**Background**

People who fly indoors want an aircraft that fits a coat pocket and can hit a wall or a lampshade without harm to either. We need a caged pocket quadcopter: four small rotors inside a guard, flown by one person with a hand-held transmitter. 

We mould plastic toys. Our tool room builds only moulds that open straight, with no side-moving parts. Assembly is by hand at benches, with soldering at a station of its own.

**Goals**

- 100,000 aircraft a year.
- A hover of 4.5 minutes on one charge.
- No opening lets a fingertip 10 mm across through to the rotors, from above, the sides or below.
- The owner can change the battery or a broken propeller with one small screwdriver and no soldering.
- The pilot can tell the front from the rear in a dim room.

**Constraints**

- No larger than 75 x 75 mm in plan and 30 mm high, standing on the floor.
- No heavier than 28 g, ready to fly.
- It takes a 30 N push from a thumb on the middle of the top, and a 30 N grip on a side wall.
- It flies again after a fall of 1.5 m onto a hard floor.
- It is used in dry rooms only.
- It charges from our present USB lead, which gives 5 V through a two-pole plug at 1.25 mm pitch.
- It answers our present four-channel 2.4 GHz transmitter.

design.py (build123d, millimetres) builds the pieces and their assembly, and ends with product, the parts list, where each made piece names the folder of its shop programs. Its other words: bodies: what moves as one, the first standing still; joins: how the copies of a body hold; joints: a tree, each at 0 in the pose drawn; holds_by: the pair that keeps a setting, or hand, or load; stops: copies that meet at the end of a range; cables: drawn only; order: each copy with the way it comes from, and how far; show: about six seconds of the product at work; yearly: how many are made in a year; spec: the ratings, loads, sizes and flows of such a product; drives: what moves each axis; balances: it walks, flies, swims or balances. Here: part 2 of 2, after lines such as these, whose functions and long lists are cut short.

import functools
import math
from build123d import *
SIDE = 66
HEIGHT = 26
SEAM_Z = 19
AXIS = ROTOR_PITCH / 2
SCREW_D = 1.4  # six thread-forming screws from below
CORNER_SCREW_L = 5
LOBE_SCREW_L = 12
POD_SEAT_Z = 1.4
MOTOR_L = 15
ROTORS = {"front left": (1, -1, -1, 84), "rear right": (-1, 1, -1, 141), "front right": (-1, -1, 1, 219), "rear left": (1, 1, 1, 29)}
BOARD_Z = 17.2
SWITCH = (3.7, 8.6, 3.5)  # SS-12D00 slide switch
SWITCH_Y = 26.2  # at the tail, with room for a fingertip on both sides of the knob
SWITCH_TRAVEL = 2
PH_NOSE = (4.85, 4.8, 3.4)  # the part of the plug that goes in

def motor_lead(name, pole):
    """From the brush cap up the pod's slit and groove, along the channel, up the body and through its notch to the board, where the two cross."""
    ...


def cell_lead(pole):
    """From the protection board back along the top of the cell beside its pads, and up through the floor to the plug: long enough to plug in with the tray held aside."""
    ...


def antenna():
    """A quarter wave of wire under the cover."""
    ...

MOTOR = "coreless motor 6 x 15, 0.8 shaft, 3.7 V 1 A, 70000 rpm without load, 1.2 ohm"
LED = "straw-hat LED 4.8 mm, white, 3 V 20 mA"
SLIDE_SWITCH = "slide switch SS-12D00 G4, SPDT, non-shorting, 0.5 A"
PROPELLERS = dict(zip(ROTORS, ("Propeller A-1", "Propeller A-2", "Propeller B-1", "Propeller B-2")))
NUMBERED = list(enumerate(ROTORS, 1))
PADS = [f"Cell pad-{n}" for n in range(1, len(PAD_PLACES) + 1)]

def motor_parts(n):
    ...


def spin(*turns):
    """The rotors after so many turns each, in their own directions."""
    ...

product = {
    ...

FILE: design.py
    "pieces": {
        "Lower cage": {"folder": "lower_cage", "material": "PP", "finish": "white plastic"},
        "Upper cage": {"folder": "upper_cage", "material": "PP", "finish": "white plastic"},
        "Battery tray": {"folder": "battery_tray", "material": "PP", "finish": "white plastic"},
        "Propeller A": {"folder": "propeller_a", "material": "PA6", "finish": "black plastic"},
        "Propeller B": {"folder": "propeller_b", "material": "PA6", "finish": "black plastic"},
        "Board": {"folder": "board", "material": "FR4", "finish": "#14284b plastic"},
        "Cell pad": {"folder": "cell_pad", "material": "foam", "finish": "black foam"},
        "Motor can": {"bought": MOTOR, "material": "steel", "finish": "chrome", "grams": 0.7},
        "Motor cap": {"bought": MOTOR, "material": "PA6", "finish": "#3f7a55 plastic", "grams": 0.05},
        "Motor magnet": {"bought": MOTOR, "material": "steel", "finish": "nickel", "grams": 0.6},
        "Motor bush": {"bought": MOTOR, "material": "sintered bronze", "finish": "bronze", "grams": 0.01},
        "Motor rotor": {"bought": MOTOR, "material": "steel", "finish": "steel", "grams": 0.33},
        "Switch body": {"bought": SLIDE_SWITCH, "material": "steel", "finish": "nickel", "grams": 0.22},
        "Switch slider": {"bought": SLIDE_SWITCH, "material": "PA6", "finish": "black plastic", "grams": 0.04},
        "Charge socket": {"bought": "PicoBlade 53047-0210 socket, 2 pins, 1 A", "material": "PA6", "finish": "#efe8d2 plastic", "grams": 0.06},
        "Cell socket": {"bought": "PH 2.0 side-entry battery socket, 2 solid pins, 4.5 A", "material": "PA6", "finish": "#efe8d2 plastic", "grams": 0.15},
        "Cell plug": {"bought": "PH 2.0 battery plug, 2 poles, 4.5 A, crimped on the cell's leads", "material": "PA6", "finish": "#efe8d2 plastic", "grams": 0.1},
        "Lamp": {"bought": LED, "material": "epoxy", "finish": "clear", "grams": 0.08},
        "Lamp emitter": {"bought": LED, "material": "steel", "finish": "#e6df8a paint", "grams": 0.04},
        "White chip lamp": {"bought": "LED 0603, white, 0.1 cd at 10 mA", "material": "epoxy", "finish": "#e6df8a plastic", "grams": 0.002},
        "Red chip lamp": {"bought": "LED 0603, red, 0.1 cd at 10 mA", "material": "epoxy", "finish": "red plastic", "grams": 0.002},
        "Cell": {"bought": "lithium polymer pouch cell 701725, 3.7 V 200 mAh 25C, 27 long with its protection board (trips at 8 A) and thermistor", "material": "aluminium", "finish": "aluminium", "grams": 5.5},
        "Corner screw": {"bought": f"TAPPING {SCREW_D}x{CORNER_SCREW_L}"},
        "Lobe screw": {"bought": f"TAPPING {SCREW_D}x{LOBE_SCREW_L}"},
    },
    "bodies": {"frame": ["Lower cage-1"], **{f"{name} rotor": [f"Motor rotor-{n}", PROPELLERS[name]] for n, name in NUMBERED}, "slider": ["Switch slider-1"]},
    "joins": [
        *[[f"Motor can-{n}", "Lower cage-1", "press"] for n, _ in NUMBERED],
        *[[PROPELLERS[name], f"Motor rotor-{n}", "press"] for n, name in NUMBERED],
        ["Switch body-1", "Board-1", "solder"],
        ["Charge socket-1", "Board-1", "solder"],
        ["Cell socket-1", "Board-1", "solder"],
        ["Lamp emitter-1", "Board-1", "solder"],
        ["White chip lamp-1", "Board-1", "solder"],
        ["Red chip lamp-1", "Board-1", "solder"],
        ["Cell plug-1", "Cell socket-1", "press"],
        *[[pad, "Cell-1", "glue"] for pad in PADS],  # the tape's own adhesive
    ],
    "joints": [
        *[{"name": name, "type": "hinge", "on": "frame", "moves": f"{name} rotor", "at": [i * AXIS, j * AXIS, POD_SEAT_Z + MOTOR_L], "axis": [0, 0, 1]} for name, (i, j, *_) in ROTORS.items()],
        {"name": "power", "type": "slide", "on": "frame", "moves": "slider", "at": [0, SWITCH_Y, BOARD_Z - SWITCH[2] / 2], "axis": [0, 1, 0], "range": [0, SWITCH_TRAVEL],
         "holds_by": ["Switch slider-1", "Switch body-1"]},  # the switch's own detent
    ],
    "stops": [{"joint": "power", "at": end, "between": ["Switch slider-1", "Switch body-1"]} for end in (0, SWITCH_TRAVEL)],
    # The motor gives 0.5 mN m an ampere. At full throttle a rotor makes about 50,000 rpm on 0.4 mN m and 0.9 A, and 11 g of thrust before the cage's losses;
    # a hover needs 6 g and 0.55 A. Stalled it would draw 3.1 A for 1.5 mN m: the peak is what the controller allows
    "drives": [{"joint": name, "by": [f"Motor can-{n}", f"Motor rotor-{n}"], "rated": 0.00025, "peak": 0.0005, "speed": 300000, "brake": False} for n, name in NUMBERED],
    "balances": True,
    # VBAT   cell, 3.7 V, 5 A lasting, cut off at 8 A; two leads to its plug in socket J3: the motors, and the on pin of switch SW1
    # VUSB   socket J1, 5 V, 0.3 A from the USB lead: the off pin of SW1, and charger U5, which feeds VBAT with SW1 on or off
    # VSW    SW1, 70 mA, from VBAT when on (knob to the rear) and from VUSB when off: regulator U4, the lamps and the divider by which U1 watches it
    # +2V8   U4, 2.8 V, 30 mA: controller U1, motion sensor U2 and radio U3, all on the board
    # Motors M1 to M4, 0.9 A each at full throttle and 3.1 A stalled: 5.7 A low-side switches Q1 to Q4 with diodes D1 to D4, two leads each; without VSW their gates are held low
    # U1 reads the cell's current on shunt R12. It ramps the duties to stay under 4.5 A, and stops all four after 0.2 s of 0.5 A more than the duties call for (a jammed rotor)
    # On the USB lead U1 locks the motors and shows U5's state on the lamps: blinking while the cell charges, steady when it is full
    # Lamp D5, up to 20 mA: a pin of U1, on its own legs. Antenna: U3, one wire
    # Chip lamps D6 (white) and D7 (red), 10 mA each: a second pin of U1, on the board
    "cables": [*[motor_lead(name, pole) for name in ROTORS for pole in (0, 1)], cell_lead(0), cell_lead(1), antenna()],
    "order": [
        {"put": ["Lower cage-1"]},
        # All soldering is done on the bench, away from the cage and without the cell. The motors come on their leads, which slide down the pods' slits while the board is held above
        *[{"put": motor_parts(n), "from": [0, 0, 1], "travel": 22} for n, _ in NUMBERED],
        {"group": "electronics", "steps": [
            {"put": ["Board-1"]},
            {"put": ["White chip lamp-1", "Red chip lamp-1"], "from": [0, 0, 1], "travel": 5},
            {"put": ["Switch body-1", "Switch slider-1"], "from": [0, 0, -1], "travel": 5},
            {"put": ["Charge socket-1", "Cell socket-1"], "from": [0, 0, -1], "travel": 5},
            {"put": ["Lamp-1", "Lamp emitter-1"], "from": [0, 0, 1], "travel": 6}]},
        {"put": ["@electronics"], "from": [0, 0, 1], "travel": 15},
        {"put": list(PROPELLERS.values()), "from": [0, 0, 1], "travel": 8},
        {"put": ["Upper cage-1"], "from": [0, 0, 1], "travel": 12},
        {"put": [f"Corner screw-{n}" for n in range(1, 5)], "from": [0, 0, -1], "travel": 25},
        {"group": "cell", "steps": [
            {"put": ["Cell-1"]},
            {"put": PADS[:2], "from": [0, 0, 1], "travel": 5},
            {"put": [PADS[2]], "from": [0, -1, 0], "travel": 5},
            {"put": [PADS[3]], "from": [0, 1, 0], "travel": 5}]},
        {"group": "battery", "steps": [
            {"put": ["Battery tray-1"]},
            {"put": ["@cell"], "from": [0, 0, 1], "travel": 12}]},
        {"put": ["Cell plug-1"], "path": [[PH_NOSE[0] + 0.3, 0, 0], [0, 0, -20]]},
        {"put": ["@battery"], "from": [0, 0, -1], "travel": 16},
        {"put": ["Lobe screw-1", "Lobe screw-2"], "from": [0, 0, -1], "travel": 25},
    ],
    "show": [
        {"move": {"power": SWITCH_TRAVEL}, "seconds": 0.6},
        {"light": True, "seconds": 0.4},
        {"move": spin(1, 1, 1, 1), "seconds": 1.2, "steady": True},
        {"move": spin(5, 5, 5, 5), "seconds": 2, "steady": True},
        {"move": spin(10, 10, 8, 8), "seconds": 1.8, "steady": True},
    ],
    "spec": {"size": [SIDE, SIDE, HEIGHT], "grams": 23.6, "volts": 3.7, "watts": 8.2, "run_hours": 0.075,
             # estimates: a thumb on the cover, and a hand's grip on the side wall
             "loads": [{"on": "Upper cage-1", "newtons": 30, "way": [0, 0, -1], "at": [0, 0, HEIGHT]},
                       {"on": "Lower cage-1", "newtons": 30, "way": [-1, 0, 0], "at": [SIDE / 2, 0, SEAM_Z - 2]}]},
}
